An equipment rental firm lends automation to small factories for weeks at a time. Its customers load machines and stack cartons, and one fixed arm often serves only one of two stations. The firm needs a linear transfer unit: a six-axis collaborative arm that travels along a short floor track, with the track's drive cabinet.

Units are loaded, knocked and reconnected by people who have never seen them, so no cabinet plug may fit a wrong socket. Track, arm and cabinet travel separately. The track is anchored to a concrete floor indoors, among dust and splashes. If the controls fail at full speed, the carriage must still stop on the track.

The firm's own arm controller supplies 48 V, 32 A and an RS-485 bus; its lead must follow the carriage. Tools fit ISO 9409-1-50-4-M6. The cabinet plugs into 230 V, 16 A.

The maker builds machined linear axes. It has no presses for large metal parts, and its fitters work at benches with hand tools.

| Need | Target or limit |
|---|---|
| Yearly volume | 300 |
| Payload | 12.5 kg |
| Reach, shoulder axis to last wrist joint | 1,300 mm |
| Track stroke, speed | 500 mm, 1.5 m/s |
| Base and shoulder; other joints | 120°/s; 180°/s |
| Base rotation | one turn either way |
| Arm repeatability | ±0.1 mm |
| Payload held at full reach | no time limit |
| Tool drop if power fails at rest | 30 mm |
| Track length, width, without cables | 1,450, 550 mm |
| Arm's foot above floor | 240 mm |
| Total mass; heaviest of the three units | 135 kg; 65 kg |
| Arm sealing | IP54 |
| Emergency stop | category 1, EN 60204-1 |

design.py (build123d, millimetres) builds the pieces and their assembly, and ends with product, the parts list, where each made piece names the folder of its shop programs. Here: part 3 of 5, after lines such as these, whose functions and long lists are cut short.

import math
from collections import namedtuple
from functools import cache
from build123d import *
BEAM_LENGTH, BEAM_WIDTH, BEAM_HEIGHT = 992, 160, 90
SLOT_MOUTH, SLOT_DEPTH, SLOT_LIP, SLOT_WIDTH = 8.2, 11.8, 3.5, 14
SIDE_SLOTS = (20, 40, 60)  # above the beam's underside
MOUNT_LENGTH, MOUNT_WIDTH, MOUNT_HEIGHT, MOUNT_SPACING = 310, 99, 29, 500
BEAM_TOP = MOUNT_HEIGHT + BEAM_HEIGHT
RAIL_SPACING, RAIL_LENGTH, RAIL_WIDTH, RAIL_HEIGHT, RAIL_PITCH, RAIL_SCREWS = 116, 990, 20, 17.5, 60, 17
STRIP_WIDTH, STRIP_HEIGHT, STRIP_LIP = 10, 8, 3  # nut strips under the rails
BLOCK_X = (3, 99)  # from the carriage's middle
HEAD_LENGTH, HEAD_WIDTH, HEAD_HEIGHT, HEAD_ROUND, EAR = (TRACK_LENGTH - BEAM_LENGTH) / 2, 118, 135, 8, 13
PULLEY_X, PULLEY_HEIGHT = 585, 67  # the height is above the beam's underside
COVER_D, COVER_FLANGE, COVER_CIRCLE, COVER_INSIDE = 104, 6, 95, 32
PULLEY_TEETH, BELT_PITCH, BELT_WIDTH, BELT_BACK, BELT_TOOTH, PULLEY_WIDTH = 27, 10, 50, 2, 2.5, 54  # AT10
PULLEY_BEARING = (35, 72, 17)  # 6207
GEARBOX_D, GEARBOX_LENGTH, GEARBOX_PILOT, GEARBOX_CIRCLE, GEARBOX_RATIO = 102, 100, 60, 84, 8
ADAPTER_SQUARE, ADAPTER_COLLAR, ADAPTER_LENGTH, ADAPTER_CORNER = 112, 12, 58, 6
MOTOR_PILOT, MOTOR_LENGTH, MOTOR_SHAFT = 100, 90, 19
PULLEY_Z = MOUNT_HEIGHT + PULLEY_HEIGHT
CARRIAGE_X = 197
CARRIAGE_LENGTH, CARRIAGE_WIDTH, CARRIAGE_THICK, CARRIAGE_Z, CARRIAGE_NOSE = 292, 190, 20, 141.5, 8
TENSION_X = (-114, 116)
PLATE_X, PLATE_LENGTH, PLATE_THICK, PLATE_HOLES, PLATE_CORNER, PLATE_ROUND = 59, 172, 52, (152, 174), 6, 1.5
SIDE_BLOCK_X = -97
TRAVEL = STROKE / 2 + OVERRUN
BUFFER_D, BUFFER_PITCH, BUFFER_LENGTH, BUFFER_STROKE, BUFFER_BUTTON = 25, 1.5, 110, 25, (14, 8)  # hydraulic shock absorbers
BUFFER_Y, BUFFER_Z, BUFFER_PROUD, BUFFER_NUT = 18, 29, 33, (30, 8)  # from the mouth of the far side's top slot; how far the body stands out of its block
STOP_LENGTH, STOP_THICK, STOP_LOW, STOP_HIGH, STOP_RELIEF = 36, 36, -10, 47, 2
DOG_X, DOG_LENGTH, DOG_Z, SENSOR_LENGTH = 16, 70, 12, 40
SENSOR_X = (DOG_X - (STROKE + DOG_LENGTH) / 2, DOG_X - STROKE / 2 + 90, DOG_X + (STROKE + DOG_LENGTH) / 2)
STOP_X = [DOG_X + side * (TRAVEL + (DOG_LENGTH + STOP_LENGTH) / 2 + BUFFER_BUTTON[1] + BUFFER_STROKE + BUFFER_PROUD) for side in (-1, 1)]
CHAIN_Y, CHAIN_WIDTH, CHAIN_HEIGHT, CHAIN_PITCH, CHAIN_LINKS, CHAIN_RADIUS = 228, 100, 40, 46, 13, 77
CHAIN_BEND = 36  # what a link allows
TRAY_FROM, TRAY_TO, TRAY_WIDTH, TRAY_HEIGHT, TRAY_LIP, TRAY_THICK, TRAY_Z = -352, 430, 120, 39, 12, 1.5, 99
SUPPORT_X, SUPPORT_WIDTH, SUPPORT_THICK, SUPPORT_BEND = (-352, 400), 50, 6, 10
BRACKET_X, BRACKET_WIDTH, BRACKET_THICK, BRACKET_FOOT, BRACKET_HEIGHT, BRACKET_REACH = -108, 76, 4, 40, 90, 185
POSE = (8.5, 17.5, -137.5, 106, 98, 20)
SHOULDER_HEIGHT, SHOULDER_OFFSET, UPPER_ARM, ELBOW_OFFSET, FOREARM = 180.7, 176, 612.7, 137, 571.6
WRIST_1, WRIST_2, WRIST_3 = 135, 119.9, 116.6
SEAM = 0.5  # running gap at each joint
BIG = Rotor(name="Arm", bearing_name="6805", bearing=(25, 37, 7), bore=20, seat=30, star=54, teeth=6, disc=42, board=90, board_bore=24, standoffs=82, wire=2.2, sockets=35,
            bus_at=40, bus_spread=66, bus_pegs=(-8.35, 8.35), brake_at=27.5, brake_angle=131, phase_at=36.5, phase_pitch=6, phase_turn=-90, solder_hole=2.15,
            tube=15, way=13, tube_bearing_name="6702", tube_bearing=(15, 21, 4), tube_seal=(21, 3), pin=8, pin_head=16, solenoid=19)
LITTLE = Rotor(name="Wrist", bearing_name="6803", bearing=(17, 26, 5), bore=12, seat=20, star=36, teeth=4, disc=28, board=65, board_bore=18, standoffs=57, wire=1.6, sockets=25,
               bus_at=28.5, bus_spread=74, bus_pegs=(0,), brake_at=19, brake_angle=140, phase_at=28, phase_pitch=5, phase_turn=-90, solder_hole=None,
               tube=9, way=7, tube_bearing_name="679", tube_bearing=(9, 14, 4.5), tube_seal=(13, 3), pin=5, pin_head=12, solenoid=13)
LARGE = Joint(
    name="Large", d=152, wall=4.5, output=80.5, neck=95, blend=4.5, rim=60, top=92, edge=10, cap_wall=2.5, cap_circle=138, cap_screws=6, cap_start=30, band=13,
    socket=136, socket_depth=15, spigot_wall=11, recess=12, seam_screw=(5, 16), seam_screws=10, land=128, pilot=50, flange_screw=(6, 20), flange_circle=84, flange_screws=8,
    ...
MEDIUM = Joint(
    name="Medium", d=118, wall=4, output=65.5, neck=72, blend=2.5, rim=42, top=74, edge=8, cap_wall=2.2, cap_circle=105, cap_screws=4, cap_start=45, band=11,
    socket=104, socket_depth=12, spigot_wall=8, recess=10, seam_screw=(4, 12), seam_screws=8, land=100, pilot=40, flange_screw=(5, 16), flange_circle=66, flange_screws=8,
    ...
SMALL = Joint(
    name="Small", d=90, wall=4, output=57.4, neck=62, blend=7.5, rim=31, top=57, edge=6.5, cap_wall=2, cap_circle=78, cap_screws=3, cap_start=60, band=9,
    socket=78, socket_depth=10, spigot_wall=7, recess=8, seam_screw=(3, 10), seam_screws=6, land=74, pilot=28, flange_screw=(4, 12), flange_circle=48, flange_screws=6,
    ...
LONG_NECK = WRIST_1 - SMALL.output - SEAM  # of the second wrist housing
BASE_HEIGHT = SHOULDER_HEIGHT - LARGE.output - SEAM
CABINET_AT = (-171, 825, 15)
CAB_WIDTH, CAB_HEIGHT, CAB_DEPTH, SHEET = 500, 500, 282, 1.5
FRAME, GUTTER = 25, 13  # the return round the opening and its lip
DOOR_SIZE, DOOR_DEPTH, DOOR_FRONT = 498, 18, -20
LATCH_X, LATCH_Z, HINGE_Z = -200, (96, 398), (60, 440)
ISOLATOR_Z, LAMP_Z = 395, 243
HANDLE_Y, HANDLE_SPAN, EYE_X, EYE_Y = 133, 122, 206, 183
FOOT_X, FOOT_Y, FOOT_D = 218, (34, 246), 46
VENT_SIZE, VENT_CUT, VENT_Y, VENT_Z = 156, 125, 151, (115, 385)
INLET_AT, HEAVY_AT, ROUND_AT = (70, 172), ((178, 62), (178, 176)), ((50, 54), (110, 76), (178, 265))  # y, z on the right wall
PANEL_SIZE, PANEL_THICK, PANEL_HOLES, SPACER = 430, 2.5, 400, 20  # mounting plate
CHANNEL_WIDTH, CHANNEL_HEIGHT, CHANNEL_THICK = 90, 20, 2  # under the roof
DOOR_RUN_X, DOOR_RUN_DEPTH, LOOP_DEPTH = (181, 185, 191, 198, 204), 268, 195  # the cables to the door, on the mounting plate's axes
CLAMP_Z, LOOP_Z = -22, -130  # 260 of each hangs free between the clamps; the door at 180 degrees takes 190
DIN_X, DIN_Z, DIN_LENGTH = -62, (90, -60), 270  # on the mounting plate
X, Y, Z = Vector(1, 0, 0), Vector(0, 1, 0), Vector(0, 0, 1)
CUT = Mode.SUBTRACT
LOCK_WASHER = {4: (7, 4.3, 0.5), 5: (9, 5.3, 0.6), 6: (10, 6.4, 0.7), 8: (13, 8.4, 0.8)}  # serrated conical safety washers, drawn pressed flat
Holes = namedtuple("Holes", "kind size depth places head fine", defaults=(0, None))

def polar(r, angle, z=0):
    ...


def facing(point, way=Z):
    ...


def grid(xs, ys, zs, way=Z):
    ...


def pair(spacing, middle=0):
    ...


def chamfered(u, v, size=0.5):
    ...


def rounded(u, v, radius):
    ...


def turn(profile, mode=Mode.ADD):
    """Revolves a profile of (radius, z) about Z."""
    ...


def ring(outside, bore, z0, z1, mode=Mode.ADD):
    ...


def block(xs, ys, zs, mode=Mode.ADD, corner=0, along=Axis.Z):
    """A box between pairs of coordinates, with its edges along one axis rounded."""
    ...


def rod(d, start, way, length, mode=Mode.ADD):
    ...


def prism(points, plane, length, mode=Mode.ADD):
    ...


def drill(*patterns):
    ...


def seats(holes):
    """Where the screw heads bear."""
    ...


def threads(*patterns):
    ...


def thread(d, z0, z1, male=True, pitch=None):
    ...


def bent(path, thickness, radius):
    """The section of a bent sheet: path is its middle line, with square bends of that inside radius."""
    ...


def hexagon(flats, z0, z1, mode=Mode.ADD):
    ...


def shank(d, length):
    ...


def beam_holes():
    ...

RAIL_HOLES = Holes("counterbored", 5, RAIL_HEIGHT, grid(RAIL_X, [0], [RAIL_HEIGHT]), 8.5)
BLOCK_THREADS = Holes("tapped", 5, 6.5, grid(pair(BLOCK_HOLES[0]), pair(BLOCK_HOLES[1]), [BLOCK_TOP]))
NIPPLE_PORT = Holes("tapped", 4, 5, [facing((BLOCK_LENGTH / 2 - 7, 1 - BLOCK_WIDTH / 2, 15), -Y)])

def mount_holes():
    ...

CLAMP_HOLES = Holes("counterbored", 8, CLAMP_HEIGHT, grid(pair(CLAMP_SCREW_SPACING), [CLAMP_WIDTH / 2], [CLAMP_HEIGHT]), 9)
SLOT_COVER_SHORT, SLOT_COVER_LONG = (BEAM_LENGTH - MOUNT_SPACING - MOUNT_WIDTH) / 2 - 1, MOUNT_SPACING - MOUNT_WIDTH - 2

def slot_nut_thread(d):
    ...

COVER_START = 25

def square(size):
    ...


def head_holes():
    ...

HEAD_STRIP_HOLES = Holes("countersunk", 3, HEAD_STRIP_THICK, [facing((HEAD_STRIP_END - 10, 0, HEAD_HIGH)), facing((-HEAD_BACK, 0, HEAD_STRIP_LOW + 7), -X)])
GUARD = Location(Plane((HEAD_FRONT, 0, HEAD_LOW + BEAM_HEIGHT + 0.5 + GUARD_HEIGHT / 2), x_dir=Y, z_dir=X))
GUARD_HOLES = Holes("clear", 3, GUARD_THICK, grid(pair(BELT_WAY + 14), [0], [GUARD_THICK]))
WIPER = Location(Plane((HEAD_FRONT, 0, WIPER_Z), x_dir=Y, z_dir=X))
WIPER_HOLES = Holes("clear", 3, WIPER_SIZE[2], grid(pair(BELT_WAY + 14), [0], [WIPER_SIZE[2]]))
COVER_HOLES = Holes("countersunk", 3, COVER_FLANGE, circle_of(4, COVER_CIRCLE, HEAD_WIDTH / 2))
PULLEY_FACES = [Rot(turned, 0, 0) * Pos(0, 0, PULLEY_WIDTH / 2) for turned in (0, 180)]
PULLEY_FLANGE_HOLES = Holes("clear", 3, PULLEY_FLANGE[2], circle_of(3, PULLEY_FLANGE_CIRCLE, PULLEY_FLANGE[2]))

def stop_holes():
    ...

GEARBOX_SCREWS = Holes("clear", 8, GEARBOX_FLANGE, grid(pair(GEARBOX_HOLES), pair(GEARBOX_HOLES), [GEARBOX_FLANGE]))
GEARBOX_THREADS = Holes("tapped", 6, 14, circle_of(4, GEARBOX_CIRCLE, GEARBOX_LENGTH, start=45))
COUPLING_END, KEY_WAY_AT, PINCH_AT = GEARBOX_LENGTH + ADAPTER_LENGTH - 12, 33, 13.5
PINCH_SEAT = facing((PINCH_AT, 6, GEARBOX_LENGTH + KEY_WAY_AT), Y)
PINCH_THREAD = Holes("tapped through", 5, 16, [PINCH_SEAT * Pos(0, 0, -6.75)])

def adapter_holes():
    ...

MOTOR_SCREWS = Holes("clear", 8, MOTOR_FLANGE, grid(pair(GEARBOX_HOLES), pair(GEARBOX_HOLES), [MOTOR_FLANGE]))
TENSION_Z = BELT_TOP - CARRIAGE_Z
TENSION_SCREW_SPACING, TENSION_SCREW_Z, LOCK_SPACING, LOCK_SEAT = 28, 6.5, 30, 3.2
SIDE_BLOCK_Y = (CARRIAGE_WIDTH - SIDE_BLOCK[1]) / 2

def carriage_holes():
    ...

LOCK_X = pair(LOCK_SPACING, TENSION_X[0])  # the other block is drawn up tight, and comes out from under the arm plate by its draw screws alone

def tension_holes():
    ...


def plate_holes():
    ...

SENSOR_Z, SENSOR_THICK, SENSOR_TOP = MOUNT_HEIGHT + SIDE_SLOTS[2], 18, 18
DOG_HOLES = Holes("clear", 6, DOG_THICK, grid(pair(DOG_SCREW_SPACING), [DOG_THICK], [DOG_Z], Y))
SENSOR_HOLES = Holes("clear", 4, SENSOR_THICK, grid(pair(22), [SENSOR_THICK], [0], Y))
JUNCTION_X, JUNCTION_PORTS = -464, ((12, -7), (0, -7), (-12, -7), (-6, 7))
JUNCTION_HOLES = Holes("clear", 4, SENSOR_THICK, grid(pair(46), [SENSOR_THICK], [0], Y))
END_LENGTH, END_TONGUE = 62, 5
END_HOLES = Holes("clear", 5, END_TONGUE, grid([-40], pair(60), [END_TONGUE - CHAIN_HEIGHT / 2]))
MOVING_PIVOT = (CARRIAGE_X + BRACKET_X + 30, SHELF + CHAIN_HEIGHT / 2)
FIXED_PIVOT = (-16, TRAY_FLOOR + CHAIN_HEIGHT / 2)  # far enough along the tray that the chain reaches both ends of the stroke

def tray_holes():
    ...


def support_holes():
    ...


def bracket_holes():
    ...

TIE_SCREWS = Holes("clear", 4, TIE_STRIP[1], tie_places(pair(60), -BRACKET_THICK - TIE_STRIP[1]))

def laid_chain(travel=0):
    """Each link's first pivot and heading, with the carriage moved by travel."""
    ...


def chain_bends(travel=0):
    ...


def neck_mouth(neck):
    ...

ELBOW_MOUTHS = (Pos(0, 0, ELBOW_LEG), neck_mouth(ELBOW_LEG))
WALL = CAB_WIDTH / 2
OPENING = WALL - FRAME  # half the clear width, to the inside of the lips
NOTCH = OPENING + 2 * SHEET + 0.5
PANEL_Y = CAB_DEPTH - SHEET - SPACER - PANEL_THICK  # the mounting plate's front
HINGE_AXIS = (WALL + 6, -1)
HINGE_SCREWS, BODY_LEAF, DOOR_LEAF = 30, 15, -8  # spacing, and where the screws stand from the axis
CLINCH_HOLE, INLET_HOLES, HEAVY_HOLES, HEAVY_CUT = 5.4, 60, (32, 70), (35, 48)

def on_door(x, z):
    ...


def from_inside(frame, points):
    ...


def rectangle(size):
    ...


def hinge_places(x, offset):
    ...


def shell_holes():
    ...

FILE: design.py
@cache
def make_cabinet_shell():
    t = SHEET / 2
    half = [(OPENING + t, -GUTTER), (OPENING + t, t), (WALL - t, t), (WALL - t, CAB_DEPTH - t)]
    with BuildPart() as shell:
        prism(bent(half + [(-x, y) for x, y in half[::-1]], SHEET, SHEET), Plane.XY, CAB_HEIGHT)
        for z in (0, CAB_HEIGHT):  # the floor's and the roof's lips fill these notches
            block(pair(2 * NOTCH), (-GUTTER, SHEET), pair(2 * FRAME + 0.4, z), CUT)
        for x, z in zip((-WALL, WALL), VENT_Z):
            block(pair(6, x), pair(VENT_CUT, VENT_Y), pair(VENT_CUT, z), CUT, 1, Axis.X)
        for y, z in HEAVY_AT:
            block(pair(6, WALL), pair(HEAVY_CUT[0], y), pair(HEAVY_CUT[1], z), CUT, 2, Axis.X)
        drill(*shell_holes().values())
    return shell.part


FLOOR_EARTH = (-150, 120)


def lid_holes(is_roof):
    """The roof is drawn as the floor lies; it is turned over about Y."""
    if is_roof:
        return dict(eyes=Holes("clear", 12, SHEET, grid(pair(2 * EYE_X), [EYE_Y], [SHEET])), handle=Holes("clear", 6, SHEET, grid(pair(HANDLE_SPAN), [HANDLE_Y], [SHEET])))
    return dict(feet=Holes("clear", 8, SHEET, grid(pair(2 * FOOT_X), FOOT_Y, [SHEET])))


@cache
def make_cabinet_lid(is_roof):
    t, inside = SHEET / 2, WALL - SHEET
    with BuildPart() as lid:
        prism(bent([(-GUTTER, FRAME - t), (t, FRAME - t), (t, t), (20, t)], SHEET, SHEET), Plane.YZ.offset(0.1 - NOTCH), 2 * NOTCH - 0.2)
        block((-inside, inside), (2 * SHEET, CAB_DEPTH - SHEET), (0, SHEET), corner=SHEET)
        drill(*lid_holes(is_roof).values())
    return lid.part


CHANNEL_AT = (HANDLE_Y + EYE_Y) / 2


def channel_holes():
    return {key: holes._replace(depth=CHANNEL_THICK, places=[p * Pos(0, 0, CHANNEL_THICK) for p in holes.places]) for key, holes in lid_holes(True).items()}


@cache
def make_roof_channel():
    """Carries the cabinet's weight from handle and eyebolts to the side walls"""
    t, (near, far), length = CHANNEL_THICK, pair(CHANNEL_WIDTH - CHANNEL_THICK, CHANNEL_AT), CAB_WIDTH - 2 * SHEET - 2
    path = [(near, SHEET + CHANNEL_HEIGHT), (near, SHEET + t / 2), (far, SHEET + t / 2), (far, SHEET + CHANNEL_HEIGHT)]
    with BuildPart() as channel:
        prism(bent(path, t, t), Plane.YZ.offset(-length / 2), length)
        drill(*channel_holes().values())
    return channel.part


DOOR_RUN_D = (2, 2, 5, 5, 3)


@cache
def make_cable_clamp(on_door):
    """Grips the five cables on one side of the hinge; on the mounting plate's axes"""
    depth = DOOR_RUN_DEPTH if on_door else LOOP_DEPTH
    with BuildPart() as clamp:
        block((DOOR_RUN_X[0] - 5, DOOR_RUN_X[-1] + 5 if on_door else WALL - SHEET), pair(12, CLAMP_Z), (depth - 6, PANEL_Y - DOOR_FRONT - SHEET if on_door else depth + 6))
        for x, d in zip(DOOR_RUN_X, DOOR_RUN_D):
            rod(d, (x, CLAMP_Z - 10, depth), Y, 20, CUT)
        if not on_door:
            block((WALL - SHEET - 2, WALL - SHEET), pair(28, CLAMP_Z), pair(28, depth), corner=3, along=Axis.X)
    return clamp.part


ISOLATOR_SCREWS = square(36)
DOOR_EARTH = (170, 300)


def door_holes():
    return dict(bushes=Holes("drilled", 22.4, SHEET, [on_door(LATCH_X, z) for z in LATCH_Z] + [on_door(0, LAMP_Z), on_door(0, ISOLATOR_Z)]),
                isolator=Holes("clear", 4, SHEET, from_inside(on_door(0, ISOLATOR_Z), ISOLATOR_SCREWS)),
                hinges=Holes("clear", 4, SHEET, hinge_places(DOOR_SIZE / 2 - SHEET, DOOR_LEAF)))


@cache
def make_door():
    t, half, flat = SHEET / 2, DOOR_SIZE / 2 - SHEET / 2, DOOR_SIZE - 4 * SHEET
    tray = bent([(-half, DOOR_DEPTH), (-half, t), (half, t), (half, DOOR_DEPTH)], SHEET, SHEET)
    with BuildPart() as door:
        for across in (X, Z):
            along = across.cross(Y)
            prism(tray, Plane(Vector(0, DOOR_FRONT, CAB_HEIGHT / 2) - along * flat / 2, x_dir=across, z_dir=along), flat)
        drill(*door_holes().values())
    return door.part


@cache
def make_door_gasket():
    """Foam, 7.5 thick; the lips press 2 into it."""
    with BuildPart() as gasket:
        block(pair(2 * OPENING + 14), pair(2 * OPENING + 14), (-SHEET - 7.5, -SHEET), corner=8)
        block(pair(2 * OPENING - 12), pair(2 * OPENING - 12), (-20, 0), CUT, 2)
    return gasket.part


def leaf_holes(on_door):
    if on_door:
        return Holes("tapped", 4, 4.8, grid([DOOR_SIZE / 2 - HINGE_AXIS[0]], [DOOR_LEAF], pair(HINGE_SCREWS), -X))
    return Holes("countersunk", 4, HINGE_AXIS[0] - WALL, grid([0], [BODY_LEAF], pair(HINGE_SCREWS), X))


@cache
def make_clinch_nut():
    with BuildPart() as nut:
        turn([(2, -0.9), (CLINCH_HOLE / 2, -0.9), (CLINCH_HOLE / 2, 0), (3.95, 0), (3.95, 2), (2, 2)])
    return nut.part


@cache
def make_earth_stud():
    with BuildPart() as stud:
        turn([(0, 0), (3.75, 0), (3.75, 1), (3, 1), chamfered(3, 14), (0, 14)])
    return stud.part


@cache
def make_hinge_leaf(on_door):
    """Origin on the pin. The body's leaf carries the pin and the outer knuckles."""
    with BuildPart() as leaf:
        if on_door:
            block((DOOR_SIZE / 2 - HINGE_AXIS[0], 0), (-12, -5.2), pair(44))
            block((-4, 0), (-6, 0), pair(21.6))
            ring(10, 0, -10.8, 10.8)
            ring(5.1, 0, -11, 11, CUT)
        else:
            block((WALL - HINGE_AXIS[0], 0), (5.2, 22), pair(44))
            for way in (1, -1):
                block((-4, 0), (0, 6), (11 * way, 22 * way))
                rod(10, Z * 11 * way, Z * way, 11)
            ring(5, 0, -11, 11)
        drill(leaf_holes(on_door))
    return leaf.part


LATCH_REACH = -DOOR_FRONT + SHEET  # from the door's face to the back of the frame


@cache
def make_latch_body():
    with BuildPart() as body:
        ring(28, 14.1, 0, 1.5)
        ring(22, 14.1, 3 - LATCH_REACH, 0)
        ring(18, 14.1, 0.1 - LATCH_REACH, 0)
    return body.part


CAM_THICK = 4
LATCH_THREAD = Holes("tapped", 5, 9, [facing((0, 0, 0.2 - LATCH_REACH - CAM_THICK), -Z)])


@cache
def make_latch_spindle():
    with BuildPart() as spindle:
        block(pair(35), pair(54), (1.6, 7), corner=4)  # flat grip
        chamfer(spindle.edges().group_by(Axis.Z)[-1], 1.5)
        ring(14, 0, -LATCH_REACH, 1.6)
        block(pair(8), pair(8), (0.2 - LATCH_REACH - CAM_THICK, -LATCH_REACH))
        drill(LATCH_THREAD)
    return spindle.part


@cache
def make_latch_cam():
    with BuildPart() as cam:
        block((-38, 9), pair(18), (-LATCH_REACH - CAM_THICK, -LATCH_REACH), corner=3)
        block(pair(8.05), pair(8.05), (-40, 0), CUT)
        for way in (1, -1):  # ramps that draw the door in
            prism([(way * 2, -LATCH_REACH), (way * 9, -LATCH_REACH), (way * 9, 0.6 - LATCH_REACH - CAM_THICK)], Plane.YZ.offset(-38), 24, CUT)
    return cam.part


ISOLATOR_THREADS = Holes("tapped", 4, 6, [facing((u, v, 0), -Z) for u, v in ISOLATOR_SCREWS])


@cache
def make_isolator_handle():
    with BuildPart() as handle:
        block(pair(72), pair(72), (0, 9), corner=4)
        turn([(0, 9), (32, 9), rounded(30, 25, 3), (0, 25)])
        block(pair(56), pair(16), (24, 42), corner=5, along=Axis.Y)
        for angle in range(45, 360, 90):  # slots for padlocks
            rod(10, polar(29, angle, 14), Z, 12, CUT)
        block(pair(36), pair(6), (40, 42), CUT, 2)  # pointer
        ring(20, 0, -SHEET, 0)
        drill(ISOLATOR_THREADS)
    return handle.part


SWITCH_HOLES = Holes("clear", 4, 4, [facing((u, v, -SHEET - 4), -Z) for u, v in ISOLATOR_SCREWS])


@cache
def make_isolator_switch():
    with BuildPart() as switch:
        block(pair(50), pair(50), (-SHEET - 4, -SHEET), corner=3)
        block(pair(26), pair(64), (-62, -SHEET - 3), corner=2)
        block(pair(52), pair(24), (-62, -SHEET - 3), corner=2)
        drill(SWITCH_HOLES)
    return switch.part


@cache
def make_lamp():
    with BuildPart() as lamp:
        block(pair(31), (-16, 33), (0, 2), corner=2)  # legend holder
        block(pair(27), (17, 31), (1, 2), CUT)  # its window
        turn([(0, -45), (10, -45), (10, -14), (11, -14), (11, 2), (14.5, 2), rounded(14.5, 13, 4), (0, 13)])
    return lamp.part


def handle_threads():
    return Holes("tapped", 6, 12, grid(pair(HANDLE_SPAN), [0], [0], -Z))


@cache
def make_handle():
    with BuildPart() as handle:
        prism(bent([(-HANDLE_SPAN / 2, 0), (-HANDLE_SPAN / 2, 44), (HANDLE_SPAN / 2, 44), (HANDLE_SPAN / 2, 0)], 14, 12), Plane.XZ.offset(-11), 22)
        fillet([e for e in handle.edges() if abs(e.center().Y) > 10.9 and e.center().Z > 1], 4)
        for x in pair(HANDLE_SPAN):  # wells over the inserts
            rod(10, (x, 0, 24), Z, 30, CUT)
        drill(handle_threads())
    return handle.part


@cache
def make_eyebolt():
    """DIN 580 M12"""
    with BuildPart() as eye:
        turn([*shank(12, 20.5), (6, 0), (15, 0), (15, 5), (9, 13), (0, 13)])
        with Locations(Pos(0, 0, 33) * Rot(90, 0, 0)):
            Torus(21, 6, rotation=(0, 0, 90))
    return eye.part


@cache
def make_foot():
    with BuildPart() as foot:
        turn([(0, -CABINET_AT[2]), rounded(FOOT_D / 2, -CABINET_AT[2], 3), (FOOT_D / 2, 0), (4, 0), chamfered(4, 14), (0, 14)])
    return foot.part


@cache
def make_vent(depth):
    """A filter grille that snaps into the wall; the deep one holds the fan."""
    cut = VENT_CUT / 2
    with BuildPart() as vent:
        block(pair(VENT_SIZE), pair(VENT_SIZE), (0, 5), corner=6)
        chamfer(vent.edges().group_by(Axis.Z)[-1], 2.5)
        block(pair(VENT_CUT - 0.4), pair(VENT_CUT - 0.4), (-depth, 0), corner=3)
        for way in (1, -1):  # barbs
            prism([(way * (cut - 0.3), -SHEET), (way * (cut + 0.5), -SHEET), (way * (cut - 0.3), -SHEET - 4)], Plane.XZ.offset(-10), 20)
        block(pair(VENT_CUT - 4), pair(VENT_CUT - 4), (-depth, 3), CUT, 2)
        block(pair(VENT_CUT - 4), (-VENT_SIZE, 0), (1, 3), CUT)  # air enters under the hood
        if depth > 30:
            block(pair(VENT_CUT - 2), pair(VENT_CUT - 2), (-depth, 38 - depth))
            ring(116, 44, -depth, 38 - depth, CUT)
            block(pair(118), pair(6), (-depth, 4 - depth))
            block(pair(6), pair(118), (-depth, 4 - depth))
    return vent.part


INLET_THREADS = Holes("tapped", 4, 7, [facing((u, v, 0), -Z) for u, v in square(INLET_HOLES)])
COUPLER_END = 172


@cache
def make_mains_inlet():
    """IEC 60309, 16 A, 2P+E"""
    with BuildPart() as inlet:
        block(pair(75), pair(75), (0, 10), corner=5)
        ring(44, 0, -24, 0)
        ring(52, 44, 10, 48)
        drill(INLET_THREADS)
    return inlet.part


@cache
def make_mains_coupler():
    with BuildPart() as coupler:
        turn([(0, 10), (21.9, 10), (21.9, 48), (26.1, 48), (26.1, 26), (32, 26), (32, 62), (29, 66), rounded(28, 128, 20), (23, 136), (22, 140), rounded(19, COUPLER_END, 4), (0, COUPLER_END)])
        for k in range(8):  # grip flutes of the gland
            rod(6, polar(22, 45 * k + 22.5, 144), Z, COUPLER_END - 144, CUT)
    return coupler.part


PLUG_D = 56


@cache
def make_mains_plug():
    """IEC 60309, 16 A, 2P+E; the cable enters at z = 0"""
    with BuildPart() as plug:
        turn([(0, 0), rounded(17, 0, 4), (20, 26), rounded(PLUG_D / 2 - 2, 40, 10), (PLUG_D / 2, 84), (21.8, 84), (21.8, 120), (19, 120), (19, 86), (0, 86)])
        for d, angle in ((7, 0), (5, 120), (5, 240)):
            rod(d, polar(8.5, angle, 86), Z, 32)
    return plug.part


HEAVY_THREADS = Holes("tapped", 4, 7, [facing((u, v, 0), -Z) for u, v in rectangle(HEAVY_HOLES)])
HOOD_END, CODING_PIN = 88, (4, 4)

# Each connector has its own insert and a coding pin at its own place, so that no plug enters another's socket
HEAVY_KINDS = {"Heavy": ("heavy-duty connector 6B with locking lever, 6 poles, 400 V 16 A, coded", (10, 16)), "Safety": ("heavy-duty connector 6B with locking lever, 24 poles, 24 V 10 A, coded", (-10, 16))}
ROUND_KINDS = {"Round": ("round connector M20, 12 pins, 24 V, coded", 0), "Sensor": ("round connector M20, 6 pins, 24 V, coded", 120), "Network": ("round connector M20, 8 pins, Ethernet, coded", 240)}


@cache
def make_heavy_socket(kind):  # size 6B
    with BuildPart() as socket:
        block(pair(43), pair(80), (0, 10), corner=4)
        block(pair(43), pair(60), (10, 28), corner=4)
        block(pair(HEAVY_CUT[0] - 1), pair(HEAVY_CUT[1] - 3), (-14, 34), corner=2)
        rod(CODING_PIN[0] + 0.2, (*HEAVY_KINDS[kind][1], 34), -Z, CODING_PIN[1] + 0.5, CUT)
        drill(HEAVY_THREADS)
    return socket.part


@cache
def make_heavy_plug(kind):
    with BuildPart() as hood:
        block(pair(43), pair(60), (28, 70), corner=4)
        block(pair(HEAVY_CUT[0] - 0.9), pair(HEAVY_CUT[1] - 2.9), (28, 34), CUT, 2)
        rod(CODING_PIN[0], (*HEAVY_KINDS[kind][1], 34), -Z, CODING_PIN[1])
        hexagon(24, 70, 76)
        turn([(0, 76), (11, 76), rounded(10, HOOD_END, 3), (0, HOOD_END)])
    return hood.part


ROUND_END = 58


@cache
def make_round_socket(kind):
    with BuildPart() as socket:
        turn([(0, -18), chamfered(10, -18), (10, 0), (14, 0), (14, 4), (9, 4), (9, 16), (0, 16)])
        rod(CODING_PIN[0] + 0.2, polar(5, ROUND_KINDS[kind][1], 16), -Z, CODING_PIN[1] + 0.5, CUT)
    return socket.part


@cache
def make_round_plug(kind):
    with BuildPart() as plug:
        turn([(9, 6), (12.5, 6), (12.5, 22), (10.5, 22), (10.5, 44), (6, ROUND_END), (0, ROUND_END), (0, 16), (9, 16)])
        rod(CODING_PIN[0], polar(5, ROUND_KINDS[kind][1], 16), -Z, CODING_PIN[1])
    return plug.part


# Switchgear. On the plate: size (wide, high, deep) and place. On the two top-hat rails: size, rail and x.
PLATE_UNITS = {"Servo drive": ((70, 168, 180), (150, 85)), "Line filter": ((50, 100, 45), (105, -115)), "Braking resistor": ((40, 130, 22), (172, -105))}
RAIL_UNITS = {"Terminal block": ((52, 56, 46), 0, -160), "Circuit breaker": ((36, 85, 70), 0, -105), "Contactor": ((45, 78, 86), 0, -52), "Power supply": ((40, 124, 115), 0, 15),
              "Motion controller": ((100, 100, 74), 1, -85), "Safety relay": ((22.5, 99, 114), 1, 5)}
UNIT_EAR, DIN_HEIGHT, DIN_WIDTH = 3, 7.5, 35  # EN 60715


def unit_holes(name):
    return Holes("clear", 4, UNIT_EAR, grid([0], pair(PLATE_UNITS[name][0][1] + 14), [UNIT_EAR]))


@cache
def make_plate_unit(name):
    wide, high, deep = PLATE_UNITS[name][0]
    with BuildPart() as unit:
        block(pair(wide), pair(high + 28), (0, UNIT_EAR), corner=3)
        block(pair(wide), pair(high), (0, deep), corner=2, along=Axis.Y)
        for z in range(14, deep // 2, 10):  # cooling ribs
            block((wide / 2 - 10, wide / 2), pair(high), (z, z + 5), CUT)
        drill(unit_holes(name))
    return unit.part


@cache
def make_rail_unit(name):
    wide, high, deep = RAIL_UNITS[name][0]
    with BuildPart() as unit:
        block(pair(wide), pair(high), (3, 0.68 * deep))
        block(pair(wide), pair(0.55 * high), (3, deep), corner=2, along=Axis.X)
        w = DIN_WIDTH / 2
        half = [(w + 0.4, 3), (w - 0.6, DIN_HEIGHT - 1.4), (w - 0.6, DIN_HEIGHT - 1), (w, DIN_HEIGHT - 1), (w, DIN_HEIGHT)]  # catches behind the rail's lips
        prism(half + [(-y, z) for y, z in half[::-1]], Plane.YZ.offset(-wide), 2 * wide, CUT)
    return unit.part


DIN_HOLES = Holes("clear", 4, 1, grid(pair(DIN_LENGTH - 20), [0], [1]))


@cache
def make_din_rail():
    w, h = DIN_WIDTH / 2, DIN_HEIGHT
    half = [(13.5, 0), (13.5, h - 1), (w, h - 1), (w, h), (12.5, h), (12.5, 1)]
    with BuildPart() as rail:
        prism(half + [(-y, z) for y, z in half[::-1]], Plane.YZ.offset(-DIN_LENGTH / 2), DIN_LENGTH)
        drill(DIN_HOLES)
    return rail.part


def panel_holes():
    units = [Pos(*at, -UNIT_EAR) * p for name, (_, at) in PLATE_UNITS.items() for p in unit_holes(name).places]
    rails = [Pos(DIN_X, z, -1) * p for z in DIN_Z for p in DIN_HOLES.places]
    return dict(corners=Holes("clear", 6, PANEL_THICK, grid(pair(PANEL_HOLES), pair(PANEL_HOLES), [0])), units=Holes("drilled", CLINCH_HOLE, PANEL_THICK, units + rails))


@cache
def make_mounting_plate():
    with BuildPart() as panel:
        block(pair(PANEL_SIZE), pair(PANEL_SIZE), (-PANEL_THICK, 0), corner=5)
        drill(*panel_holes().values())
    return panel.part


# ---------------------------------------------------------------- where each copy goes, on which body, and at which step
PIECES, PLACES, BODIES, JOINS, JOINTS, COUPLES, DRIVES, STOPS, CABLES, LOOPS = {}, {}, {"frame": []}, [], [], [], [], [], [], []
HERE = Location()
SILVER, GREY, STEEL, BLACK, WHITE = "#d9dadb anodised aluminium", "#a3a3a1 paint", "zinc steel", "#262626 plastic", "#efeee6 paint"
ALUMINIUM, CASTING = "aluminium 6061-T6", "aluminium A356"


def made(name, material, finish, folder=None, **more):
    PIECES[name] = {"folder": folder or name.lower().replace(" ", "_"), "material": material, "finish": finish, **more}
    return name


def bought(name, what, finish=None, grams=None, material=None, threads=None, **more):
    given = dict(finish=finish, grams=grams, material=material, threads=threads)
    PIECES[name] = {"bought": what, **{key: value for key, value in given.items() if value}, **more}
    return name


def fit(piece, place, body="frame"):
    PLACES.setdefault(piece, []).append(place)
    BODIES.setdefault(body, []).append(f"{piece}-{len(PLACES[piece])}")
    return BODIES[body][-1]


def way_of(place, local=Z):
    return (place * Pos(local)).position - place.position


def put(copies, way=None, travel=None, **more):
    step = {"put": [copies] if isinstance(copies, str) else list(copies), **more}
    return step if way is None else {**step, "from": [round(v, 6) for v in way], "travel": travel}


def fasten(kind, size, frame, places, body="frame", reach=6, **more):
    """Screws at their seats; one step for each direction that they come from. reach: the depth of their recess.
    On track and arm they are set with medium threadlocker; those of the plastic caps, which it would craze, have a nylon patch instead"""
    d, length = size
    standard = {"Cap": "ISO4762", "Button": "ISO7380", "Countersunk": "ISO10642", "Hexagon": "ISO4017"}[kind]
    piece, ways = bought(f"{kind} screw M{d}x{length}", f"{standard} M{d}x{length}"), {}
    for place in (frame * p for p in places):
        ways.setdefault(tuple(round(v, 5) for v in way_of(place)), []).append(fit(piece, place, body))
    return [put(copies, way, length + reach, **more) for way, copies in ways.items()]


def fasten_locked(kind, size, frame, places, body="frame"):
    """Screws that clamp too little metal to keep their stretch: each has a lock washer under its head."""
    d = size[0]
    washer = bought(f"Lock washer M{d}", "serrated conical lock washer M{}, {:g} x {:g} x {:g}".format(d, *LOCK_WASHER[d]), "blackened steel", material="spring steel")
    return [put([fit(washer, frame * p, body) for p in places], way_of(frame * places[0]), 6), *fasten(kind, size, frame, [p * Pos(0, 0, LOCK_WASHER[d][2]) for p in places], body)]


def by_path(step, *moves):
    """The same step, with further straight moves outward."""
    way, travel = Vector(step.pop("from")), step.pop("travel")
    return {**step, "path": [tuple(way * travel), *map(tuple, moves)]}


def dowels(size, holder, frame, places, sunk, body="frame"):
    d, length = size
    pins = [fit(bought(f"Dowel {d}x{length}", f"ISO2338 {d}x{length}"), frame * p * Pos(0, 0, -sunk), body) for p in places]
    JOINS.extend([pin, holder, "press"] for pin in pins)
    return put(pins, way_of(frame * places[0]), length + 4)


def bearing(name, sizes, place, inner, outer, clearance=""):
    """Both rings of a ball bearing, each on its body. All are sealed on both sides (2RS); one that is pressed on both rings has C3 clearance."""
    what = f"BEARING {name}" if sizes in (BIG.bearing, LITTLE.bearing) else "sealed ball bearing {}-2RS{}, {:g} x {:g} x {:g}".format(name, clearance, *sizes)
    return [fit(bought(f"Bearing {name} {part} ring", what, "steel"), place, body) for part, body in (("inner", inner), ("outer", outer))]


def hinge(name, on, moves, place, **more):
    JOINTS.append({"name": name, "type": "hinge", "on": on, "moves": moves, "at": tuple(place.position), "axis": tuple(way_of(place)), **more})


def lay_head(side, beam, body):
    """A head with its pulley; side is -1 at the drive end."""
    frame = Pos(side * PULLEY_X, 0, PULLEY_Z) * Rot(0, 0, 90 + 90 * side)
    head, holes = fit(made("Head", ALUMINIUM, SILVER), frame), head_holes()
    axle = Pos(side * PULLEY_X, 0, PULLEY_Z) * Rot(-90, 0, 0)
    hub, pulley = fit(made("Pulley hub", "steel C45", "steel"), axle, body), fit(made("Pulley", ALUMINIUM, "aluminium"), axle, body)
    JOINS.append([pulley, hub, "press"])
    hinge(body, "frame", body, axle)
    wheel, covers = [put(hub), put(pulley, Y, 90)], []
    for face in (axle * p for p in PULLEY_FACES):
        wheel += [put(fit(made("Pulley flange", "stainless steel 304", "steel"), face, body), way_of(face), 30), *fasten("Button", (3, 8), face, PULLEY_FLANGE_HOLES.places, body)]
    for way in (1, -1):
        outward = frame * Location(Plane((0, 0, 0), x_dir=polar(1, 180 - COVER_START).rotate(Axis.X, 90), z_dir=Y * way))
        rings = bearing("6207", PULLEY_BEARING, outward * Pos(0, 0, COVER_INSIDE), body, "frame")
        JOINS.append([rings[0], hub, "press"])
        wheel.append(put(rings, way_of(outward), 25))
        is_open = side < 0 < way
        cover = fit(made("Open cover" if is_open else "Bearing cover", ALUMINIUM, SILVER), outward)
        JOINS.append([rings[1], cover, "glue"])  # medium-strength anaerobic retaining compound, which keeps the ring from creeping in the aluminium
        covers += [put(cover, way_of(outward), 40), *fasten("Countersunk", (3, 12), outward, seats(COVER_HOLES))]
    guarded = [put(head), put(fit(made("Pulley guard", "aluminium 5052-H32", SILVER), frame * GUARD), X * -side, 15), *fasten("Button", (3, 8), frame * GUARD, GUARD_HOLES.places)]
    steps = [dowels((5, 16), beam, Pos(0, 0, MOUNT_HEIGHT), [p for p in beam_holes()[1].places if p.position.X * side > 0], 8.5),
             {"group": body + " head", "steps": guarded}, put(f"@{body} head", X * side, 30), *fasten("Cap", (6, 30), frame, holes["ears"].places),
             {"group": body, "steps": wheel}, put("@" + body, -Y, 130), *covers]
    closing = [put(fit(made("Head strip", "aluminium 5052-H32", SILVER), frame), (side * 0.7071, 0, 0.7071), 20), *fasten("Countersunk", (3, 8), frame, seats(HEAD_STRIP_HOLES)),
               put(fit(bought("Wiper", "wiper strip 100 x 12 with a lip", "#3c3c3e plastic", 5, "PA6"), frame * WIPER), X * -side, 15), *fasten("Button", (3, 8), frame * WIPER, WIPER_HOLES.places)]
    return steps, closing, pulley


def lay_geared_motor():
    """The gearbox's keyed shaft slides into the drive pulley's hub."""
    face = Pos(-PULLEY_X, HEAD_WIDTH / 2, PULLEY_Z) * Rot(-90, 0, 0)
    upright = face * Rot(0, 0, 180)
    adapter, holes = upright * Pos(0, 0, GEARBOX_LENGTH), adapter_holes()
    motor = adapter * Pos(0, 0, ADAPTER_LENGTH)
    sun = upright * Rot(0, 0, math.degrees(math.asin(2 * PINCH_AT / (ADAPTER_SQUARE - 7))))  # its clamp screw faces the plugged hole
    gearbox, servo = "planetary gearbox 8:1, low backlash, 100 Nm", "brushless servo motor 230 V 750 W, 2.4 Nm, 3000 rpm, with encoder"
    gears = [fit(bought("Gearbox", gearbox, "#b4b5b6 paint", 3600, "steel", threads(GEARBOX_THREADS)), upright),
             fit(bought("Gearbox output", gearbox, "steel", 900), face, "drive pulley"), fit(bought("Gearbox input", gearbox, "steel", 450, threads=threads(PINCH_THREAD)), sun, "servo rotor")]
    parts = [fit(bought("Servo motor", servo, "#333333 paint", 3300), motor), fit(bought("Servo rotor", servo, "steel", 900), motor, "servo rotor")]
    hinge("servo rotor", "frame", "servo rotor", face)
    COUPLES.append({"follows": "servo rotor", "drive": "drive pulley", "ratio": GEARBOX_RATIO, "between": [gears[2], gears[1]], "unit": True})
    DRIVES.append({"joint": "track", "by": parts, "rated": 420, "peak": 1270, "speed": 1500, "brake": False})
    housing, plug = fit(made("Motor adapter", ALUMINIUM, SILVER), adapter), fit(bought("Blanking cap", "rubber blanking plug 12", "black rubber", 1, "rubber NBR"), adapter * holes["key"].places[0])
    JOINS.extend([[gears[2], parts[1], "clamp"], [plug, housing, "press"]])
    return [put(gears, Y, 90), *fasten("Cap", (8, 22), upright, GEARBOX_SCREWS.places), put(housing, Y, 70), *fasten("Cap", (6, 22), adapter, holes["gearbox"].places),
            put(parts, Y, 60), *fasten("Cap", (8, 25), motor, MOTOR_SCREWS.places, reach=MOTOR_LENGTH), *fasten("Cap", (5, 16), sun, [PINCH_SEAT], "servo rotor", 60), put(plug, Z, 10)]


CARRIAGE = Pos(CARRIAGE_X, 0, CARRIAGE_Z)
ARM_PLATE = CARRIAGE * Pos(PLATE_X, 0, CARRIAGE_THICK)
FAR_SIDE = Pos(0, BEAM_WIDTH / 2, 0)


def lay_chain():
    """Each link hinges on the one before, and the last closes on the carriage's end piece."""
    name = f"cable chain {CHAIN_WIDTH} x {CHAIN_HEIGHT}, pitch {CHAIN_PITCH}, R75"
    ends = [Pos(x, CHAIN_Y, z) for x, z in (FIXED_PIVOT, MOVING_PIVOT)]
    copies, before = [fit(bought("Chain fixed end", name, BLACK, 60, "PA6"), ends[0])], "frame"
    for k, ((pivot, heading), bend) in enumerate(zip(laid_chain(), chain_bends()), 1):
        place = Pos(pivot.X, CHAIN_Y, pivot.Y) * Rot(0, -heading, 0)
        copies.append(fit(bought("Chain link", name, BLACK, 55, "PA6"), place, f"link {k}"))
        hinge(f"link {k}", before, f"link {k}", place * Rot(90, 0, 0), **(dict(limp=True, range=[-1 - bend, CHAIN_BEND - bend]) if k > 1 else {}))
        before = f"link {k}"
    copies.append(fit(bought("Chain moving end", name, BLACK, 60, "PA6"), ends[1], "carriage"))
    LOOPS.append({"between": [before, "carriage"], "at": tuple(ends[1].position), "axis": (0, 1, 0)})
    steps = [put(copies[0], Z, 50), *[put(copy, in_place="threaded") for copy in copies[1:]]]  # the links snap together sideways
    for end, sheet, body, length in zip(ends, (TRAY_THICK, BRACKET_THICK), ("frame", "carriage"), (12, 16)):
        nuts = [fit(bought("Nut M5", "ISO4032 M5"), end * p * Pos(0, 0, -END_TONGUE - sheet) * Rot(180, 0, 0), body) for p in END_HOLES.places]
        steps += [*fasten("Button", (5, length), end, END_HOLES.places, body), put(nuts, -Z, 15)]
    return steps


def lay_track():
    beam = fit(made("Beam", "aluminium 6063-T6", SILVER), Pos(0, 0, MOUNT_HEIGHT))
    mounts = [fit(made("Floor mount", ALUMINIUM, SILVER, threads=threads(mount_holes()[0])), Pos(x, 0, 0)) for x in pair(MOUNT_SPACING)]
    steps = [put(mounts), put(beam, Z, 30)]
    for x in pair(MOUNT_SPACING):
        for turned in (0, 180):
            frame = Pos(x, 0, MOUNT_HEIGHT) * Rot(0, 0, turned) * FAR_SIDE
            steps += [put(fit(made("Clamp block", ALUMINIUM, SILVER), frame), way_of(frame, Y), 12), *fasten("Cap", (8, 30), frame, seats(CLAMP_HOLES))]
        levels = [Pos(x, 0, 0) * p for p in mount_holes()[0].places]
        steps += [put([fit(bought("Lock nut M12", "ISO4035 M12"), p) for p in levels], Z, 10), *fasten("Hexagon", (12, 40), Pos(0, 0, 40 - MOUNT_HEIGHT), levels)]

    # slot nuts and nut strips go in from the beam's open end, slot covers from the sides, rails and blocks from above
    stops = [Pos(x, 0, SENSOR_Z) * FAR_SIDE for x in STOP_X]
    sensor_screws = [Pos(x, 0, SENSOR_Z) * FAR_SIDE * p for x in SENSOR_X for p in SENSOR_HOLES.places] + [Pos(JUNCTION_X, 0, SENSOR_Z) * FAR_SIDE * p for p in JUNCTION_HOLES.places]
    support_screws = [Pos(x, 0, TRAY_Z) * FAR_SIDE * p for x in SUPPORT_X for p in support_holes()["beam"].places]
    stop_screws, nuts = [frame * p for frame in stops for p in seats(stop_holes()["slot"])], []
    for d, places in ((4, sensor_screws), (6, support_screws + stop_screws)):
        nut = bought(f"Slot nut M{d}", f"T-slot nut, slot 8, M{d}", STEEL, 9, threads=threads(slot_nut_thread(d)))
        nuts += [fit(nut, Location(Plane((p.position.X, BEAM_WIDTH / 2 - SLOT_LIP, p.position.Z), x_dir=X, z_dir=Y))) for p in places]
    steps.append(put(nuts, X, BEAM_LENGTH))
    for turned in (0, 180):
        outer = (BEAM_LENGTH - SLOT_COVER_SHORT) / 2 - 0.5
        frame = Rot(0, 0, turned) * Pos(0, -BEAM_WIDTH / 2, MOUNT_HEIGHT + SIDE_SLOTS[0])
        covers = [fit(made(f"{size} slot cover", "PVC", "#3c3c3e plastic", flexible=True), frame * Pos(x, 0, 0)) for size, x in (("Short", -outer), ("Long", 0), ("Short", outer))]
        JOINS.extend([cover, beam, "snap"] for cover in covers)
        steps.append(put(covers, way_of(frame, -Y), 12))
    guide = "profile rail guide size 20, caged balls"
    for y in pair(RAIL_SPACING):
        rail = Pos(0, y, BEAM_TOP)
        blocks = [rail * Pos(CARRIAGE_X + x, 0, 0) * Rot(0, 0, 180 * (y > 0)) for x in BLOCK_X]
        parts = [fit(bought("Rail", guide, "#c3c8cd steel", 2190), rail), *[fit(bought("Ball block", guide, "steel", 390, threads=threads(BLOCK_THREADS, NIPPLE_PORT)), p, "carriage") for p in blocks]]
        nipples = [fit(bought("Grease nipple", "grease nipple M4", STEEL, 2, threads=[thread(4, 0, -4)]), p * NIPPLE_PORT.places[0], "carriage") for p in blocks]
        steps += [put(fit(made("Nut strip", "mild steel S235", STEEL), rail * Pos(0, 0, -STRIP_LIP - STRIP_HEIGHT / 2)), X, BEAM_LENGTH), put(parts, Z, 20),
                  *fasten("Cap", (5, 20), rail, [p for p in seats(RAIL_HOLES) if p.position.X < 0]),
                  *fasten("Cap", (5, 20), rail, [p for p in seats(RAIL_HOLES) if p.position.X >= 0], aside={copy: (-2 * CARRIAGE_X, 0, 0) for copy in parts[1:]}), put(nipples, (0, math.copysign(1, y), 0), 10)]
    JOINTS.append({"name": "track", "type": "slide", "on": "frame", "moves": "carriage", "at": (CARRIAGE_X, 0, BEAM_TOP), "axis": (1, 0, 0), "range": [-TRAVEL - CARRIAGE_X, TRAVEL - CARRIAGE_X]})

    drive, idle = lay_head(-1, beam, "drive pulley"), lay_head(1, beam, "idle pulley")
    belt = fit(bought("Belt", "toothed belt 50 AT10, polyurethane with steel cords, cut to length", "#3f4144 rubber", 680, "TPU"), Pos(0, 0, PULLEY_Z))
    steps += [*drive[0], *idle[0], put(belt, in_place="threaded"), *drive[1], *idle[1]]

    holes, draws, clamps = tension_holes(), [], []
    for x, turned in zip(TENSION_X, (0, 180)):
        frame = CARRIAGE * Pos(x, 0, TENSION_Z) * Rot(0, 0, turned)
        clamps.append(fit(made("Toothed plate", ALUMINIUM, "aluminium"), frame * Pos(0, 0, -BELT_BACK), "carriage"))
        steps += [put(clamps[-1], -Z, 4), put(fit(made("Tension block", ALUMINIUM, "aluminium"), frame, "carriage"), Z, 20), *fasten("Cap", (4, 20), frame, seats(holes["belt"]), "carriage")]
        draws += [by_path(step, Z * 120) for step in fasten("Cap", (5, 70), frame, seats(holes["draw"]), "carriage", 20)]
    COUPLES.append({"follows": "drive pulley", "drive": "track", "ratio": 360 / (PULLEY_TEETH * BELT_PITCH), "between": [drive[2], clamps[0]], "belt": belt})
    COUPLES.append({"follows": "idle pulley", "drive": "drive pulley", "between": [idle[2], drive[2]], "belt": belt})
    carriage, holes = fit(made("Carriage", ALUMINIUM, SILVER), CARRIAGE, "carriage"), carriage_holes()
    dog, bracket = CARRIAGE * Pos(DOG_X, CARRIAGE_WIDTH / 2, 0), CARRIAGE * Pos(BRACKET_X, CARRIAGE_WIDTH / 2, CARRIAGE_THICK)
    plate = fit(made("Arm plate", ALUMINIUM, SILVER), ARM_PLATE, "carriage")
    pinned = [put(plate), dowels((8, 20), plate, ARM_PLATE, plate_holes()["base_pins"].places, 10.5, "carriage")]
    steps += [put(carriage, Z, 30), *fasten("Cap", (5, 12), CARRIAGE, seats(holes["blocks"]), "carriage"), *draws,
              *fasten_locked("Button", (5, 12), CARRIAGE, grid(LOCK_X, [0], [CARRIAGE_THICK - LOCK_SEAT]), "carriage"),
              put(fit(made("Side block", ALUMINIUM, SILVER), CARRIAGE * Pos(SIDE_BLOCK_X, -SIDE_BLOCK_Y, 0), "carriage"), -Y, 20), *fasten("Cap", (5, 25), CARRIAGE, seats(holes["side"]), "carriage"),
              dowels((6, 16), carriage, CARRIAGE, holes["dog_pins"].places, 8.5, "carriage"),
              put(fit(made("Dog", "mild steel S235", STEEL), dog, "carriage"), Y, 25), *fasten("Cap", (6, 20), dog, DOG_HOLES.places, "carriage"),
              dowels((6, 16), carriage, CARRIAGE, holes["pins"].places, 8.5, "carriage"), {"group": "arm plate", "steps": pinned}, put("@arm plate", Z, 20),
              *fasten("Cap", (6, 50), ARM_PLATE, seats(plate_holes()["corners"]), "carriage")]

    steps.append(dowels((6, 16), beam, Pos(0, 0, MOUNT_HEIGHT), beam_holes()[2].places, 8.5))
    absorber = f"hydraulic shock absorber M{BUFFER_D} x {BUFFER_PITCH}, stroke {BUFFER_STROKE}, 136 J, with return spring"
    for k, (side, frame) in enumerate(zip((-1, 1), stops), 1):
        face, name = frame * Location(Plane((-side * STOP_LENGTH / 2, BUFFER_Y, BUFFER_Z), x_dir=Z, z_dir=X * -side)), f"buffer {k}"
        nose = face * Pos(0, 0, BUFFER_PROUD)
        buffer = [fit(bought("Buffer", absorber, "blackened steel", 240, threads=[thread(BUFFER_D, 0, -BUFFER_LENGTH, pitch=BUFFER_PITCH)]), nose), fit(bought("Buffer rod", absorber, "steel", 25), nose, name)]
        nut = bought("Buffer nut", f"lock nut M{BUFFER_D} x {BUFFER_PITCH}", "blackened steel", 18, threads=[thread(BUFFER_D, 0, BUFFER_NUT[1], False, BUFFER_PITCH)])
        JOINTS.append({"name": name, "type": "slide", "on": "frame", "moves": name, "at": tuple(nose.position), "axis": (side, 0, 0), "range": [0, BUFFER_STROKE], "holds_by": buffer})
        STOPS.append({"joint": "track", "at": side * TRAVEL - CARRIAGE_X, "between": ["Dog-1", buffer[1]]})
        parts = [put(fit(made("Stop block", ALUMINIUM, SILVER), frame)), put(buffer, way_of(face), BUFFER_LENGTH), put(fit(nut, face), way_of(face), BUFFER_LENGTH)]
        steps += [{"group": f"stop {k}", "steps": parts}, put(f"@stop {k}", Y, 40)]
    steps += fasten("Cap", (6, 20), HERE, stop_screws, reach=STOP_THICK)
    shelf = fit(made("Chain bracket", "structural steel S355", STEEL), bracket, "carriage")
    gusset = fit(made("Bracket gusset", "structural steel S355", STEEL), bracket * Location(Plane((-BRACKET_THICK / 2, -BRACKET_THICK, BRACKET_THICK), x_dir=Y, z_dir=X)), "carriage")
    JOINS.append([gusset, shelf, "weld"])  # MIG fillets on both sides
    ties = fit(bought("Tie strip", "strain relief strip for cable ties, 74 x 14", BLACK, 4, "PA6"), bracket, "carriage")
    sensors = [fit(bought("Proximity sensor", "inductive proximity sensor 24 V PNP, 4 mm", BLACK, 30, "PBT"), Pos(x, 0, SENSOR_Z) * FAR_SIDE) for x in SENSOR_X]
    junction = fit(bought("Sensor junction", "sensor junction box 24 V, three M8 ports", BLACK, 60, "PBT"), Pos(JUNCTION_X, 0, SENSOR_Z) * FAR_SIDE)
    supports = [fit(made("Tray support", "structural steel S355", STEEL), Pos(x, 0, TRAY_Z) * FAR_SIDE) for x in SUPPORT_X]
    tray = Pos(0, CHAIN_Y, TRAY_Z)
    steps += [put([*sensors, junction], Y, 30), *fasten("Cap", (4, 28), HERE, sensor_screws), put(supports, Y, 30), *fasten("Button", (6, 16), HERE, support_screws),
              put(fit(made("Tray", "galvanised steel DX51D", "#a9abab steel"), tray), Z, 50), *fasten_locked("Button", (5, 8), tray, tray_holes()["supports"].places),
              {"group": "bracket", "steps": [put(shelf), put(gusset, -Y, 45)]}, put("@bracket", Z, 20), *fasten_locked("Cap", (6, 14), bracket, bracket_holes()["foot"].places, "carriage"),
              put(ties, -Y, 15), *fasten("Button", (4, 8), bracket, TIE_SCREWS.places, "carriage")]
    return steps + lay_chain() + lay_geared_motor()


# The arm's frames, from the base out. Each housing has its origin where its axes cross.
BASE = ARM_PLATE * Pos(0, 0, PLATE_THICK)
HOUSING_1 = BASE * Pos(0, 0, SHOULDER_HEIGHT) * Rot(0, 0, 90 + POSE[0])
HOUSING_2 = HOUSING_1 * neck_mouth(SHOULDER_OFFSET) * Rot(0, 0, 180 + POSE[1])
HOUSING_3 = HOUSING_2 * Pos(UPPER_ARM, 0, 0) * Rot(0, 0, 180)
ELBOW = HOUSING_3 * Pos(0, 0, -ELBOW_OFFSET) * Rot(0, 0, 180 + POSE[2])
HOUSING_4 = ELBOW * Pos(FOREARM, 0, 0) * Rot(0, 180, 0)
HOUSING_5 = HOUSING_4 * Pos(0, 0, -WRIST_1) * Rot(0, 0, POSE[3]) * Rot(0, -90, 0)
HOUSING_6 = HOUSING_5 * Pos(0, 0, -WRIST_2) * Rot(0, 0, POSE[4]) * Rot(0, -90, 0)
TOOL = HOUSING_6 * Pos(0, 0, -SMALL.output - SEAM) * Rot(0, 0, POSE[5])
Axle = namedtuple("Axle", "name size frame neck body socket output speed")  # socket: the mouth that takes its output flange, on the body named output
AXES = [Axle("base", LARGE, HOUSING_1, LARGE.neck, "shoulder", BASE * Pos(0, 0, BASE_HEIGHT), "carriage", 120),
        Axle("shoulder", LARGE, HOUSING_2, LARGE.neck, "upper arm", HOUSING_1 * neck_mouth(LARGE.neck), "shoulder", 120),
        Axle("elbow", MEDIUM, HOUSING_3, MEDIUM.neck, "upper arm", ELBOW * ELBOW_MOUTHS[0], "forearm", 180),
        Axle("wrist 1", SMALL, HOUSING_4, SMALL.neck, "forearm", HOUSING_5 * neck_mouth(LONG_NECK), "wrist 1", 180),
        Axle("wrist 2", SMALL, HOUSING_5, LONG_NECK, "wrist 1", HOUSING_6 * neck_mouth(SMALL.neck), "wrist 2", 180),
        Axle("wrist 3", SMALL, HOUSING_6, SMALL.neck, "wrist 2", TOOL, "tool", 180)]
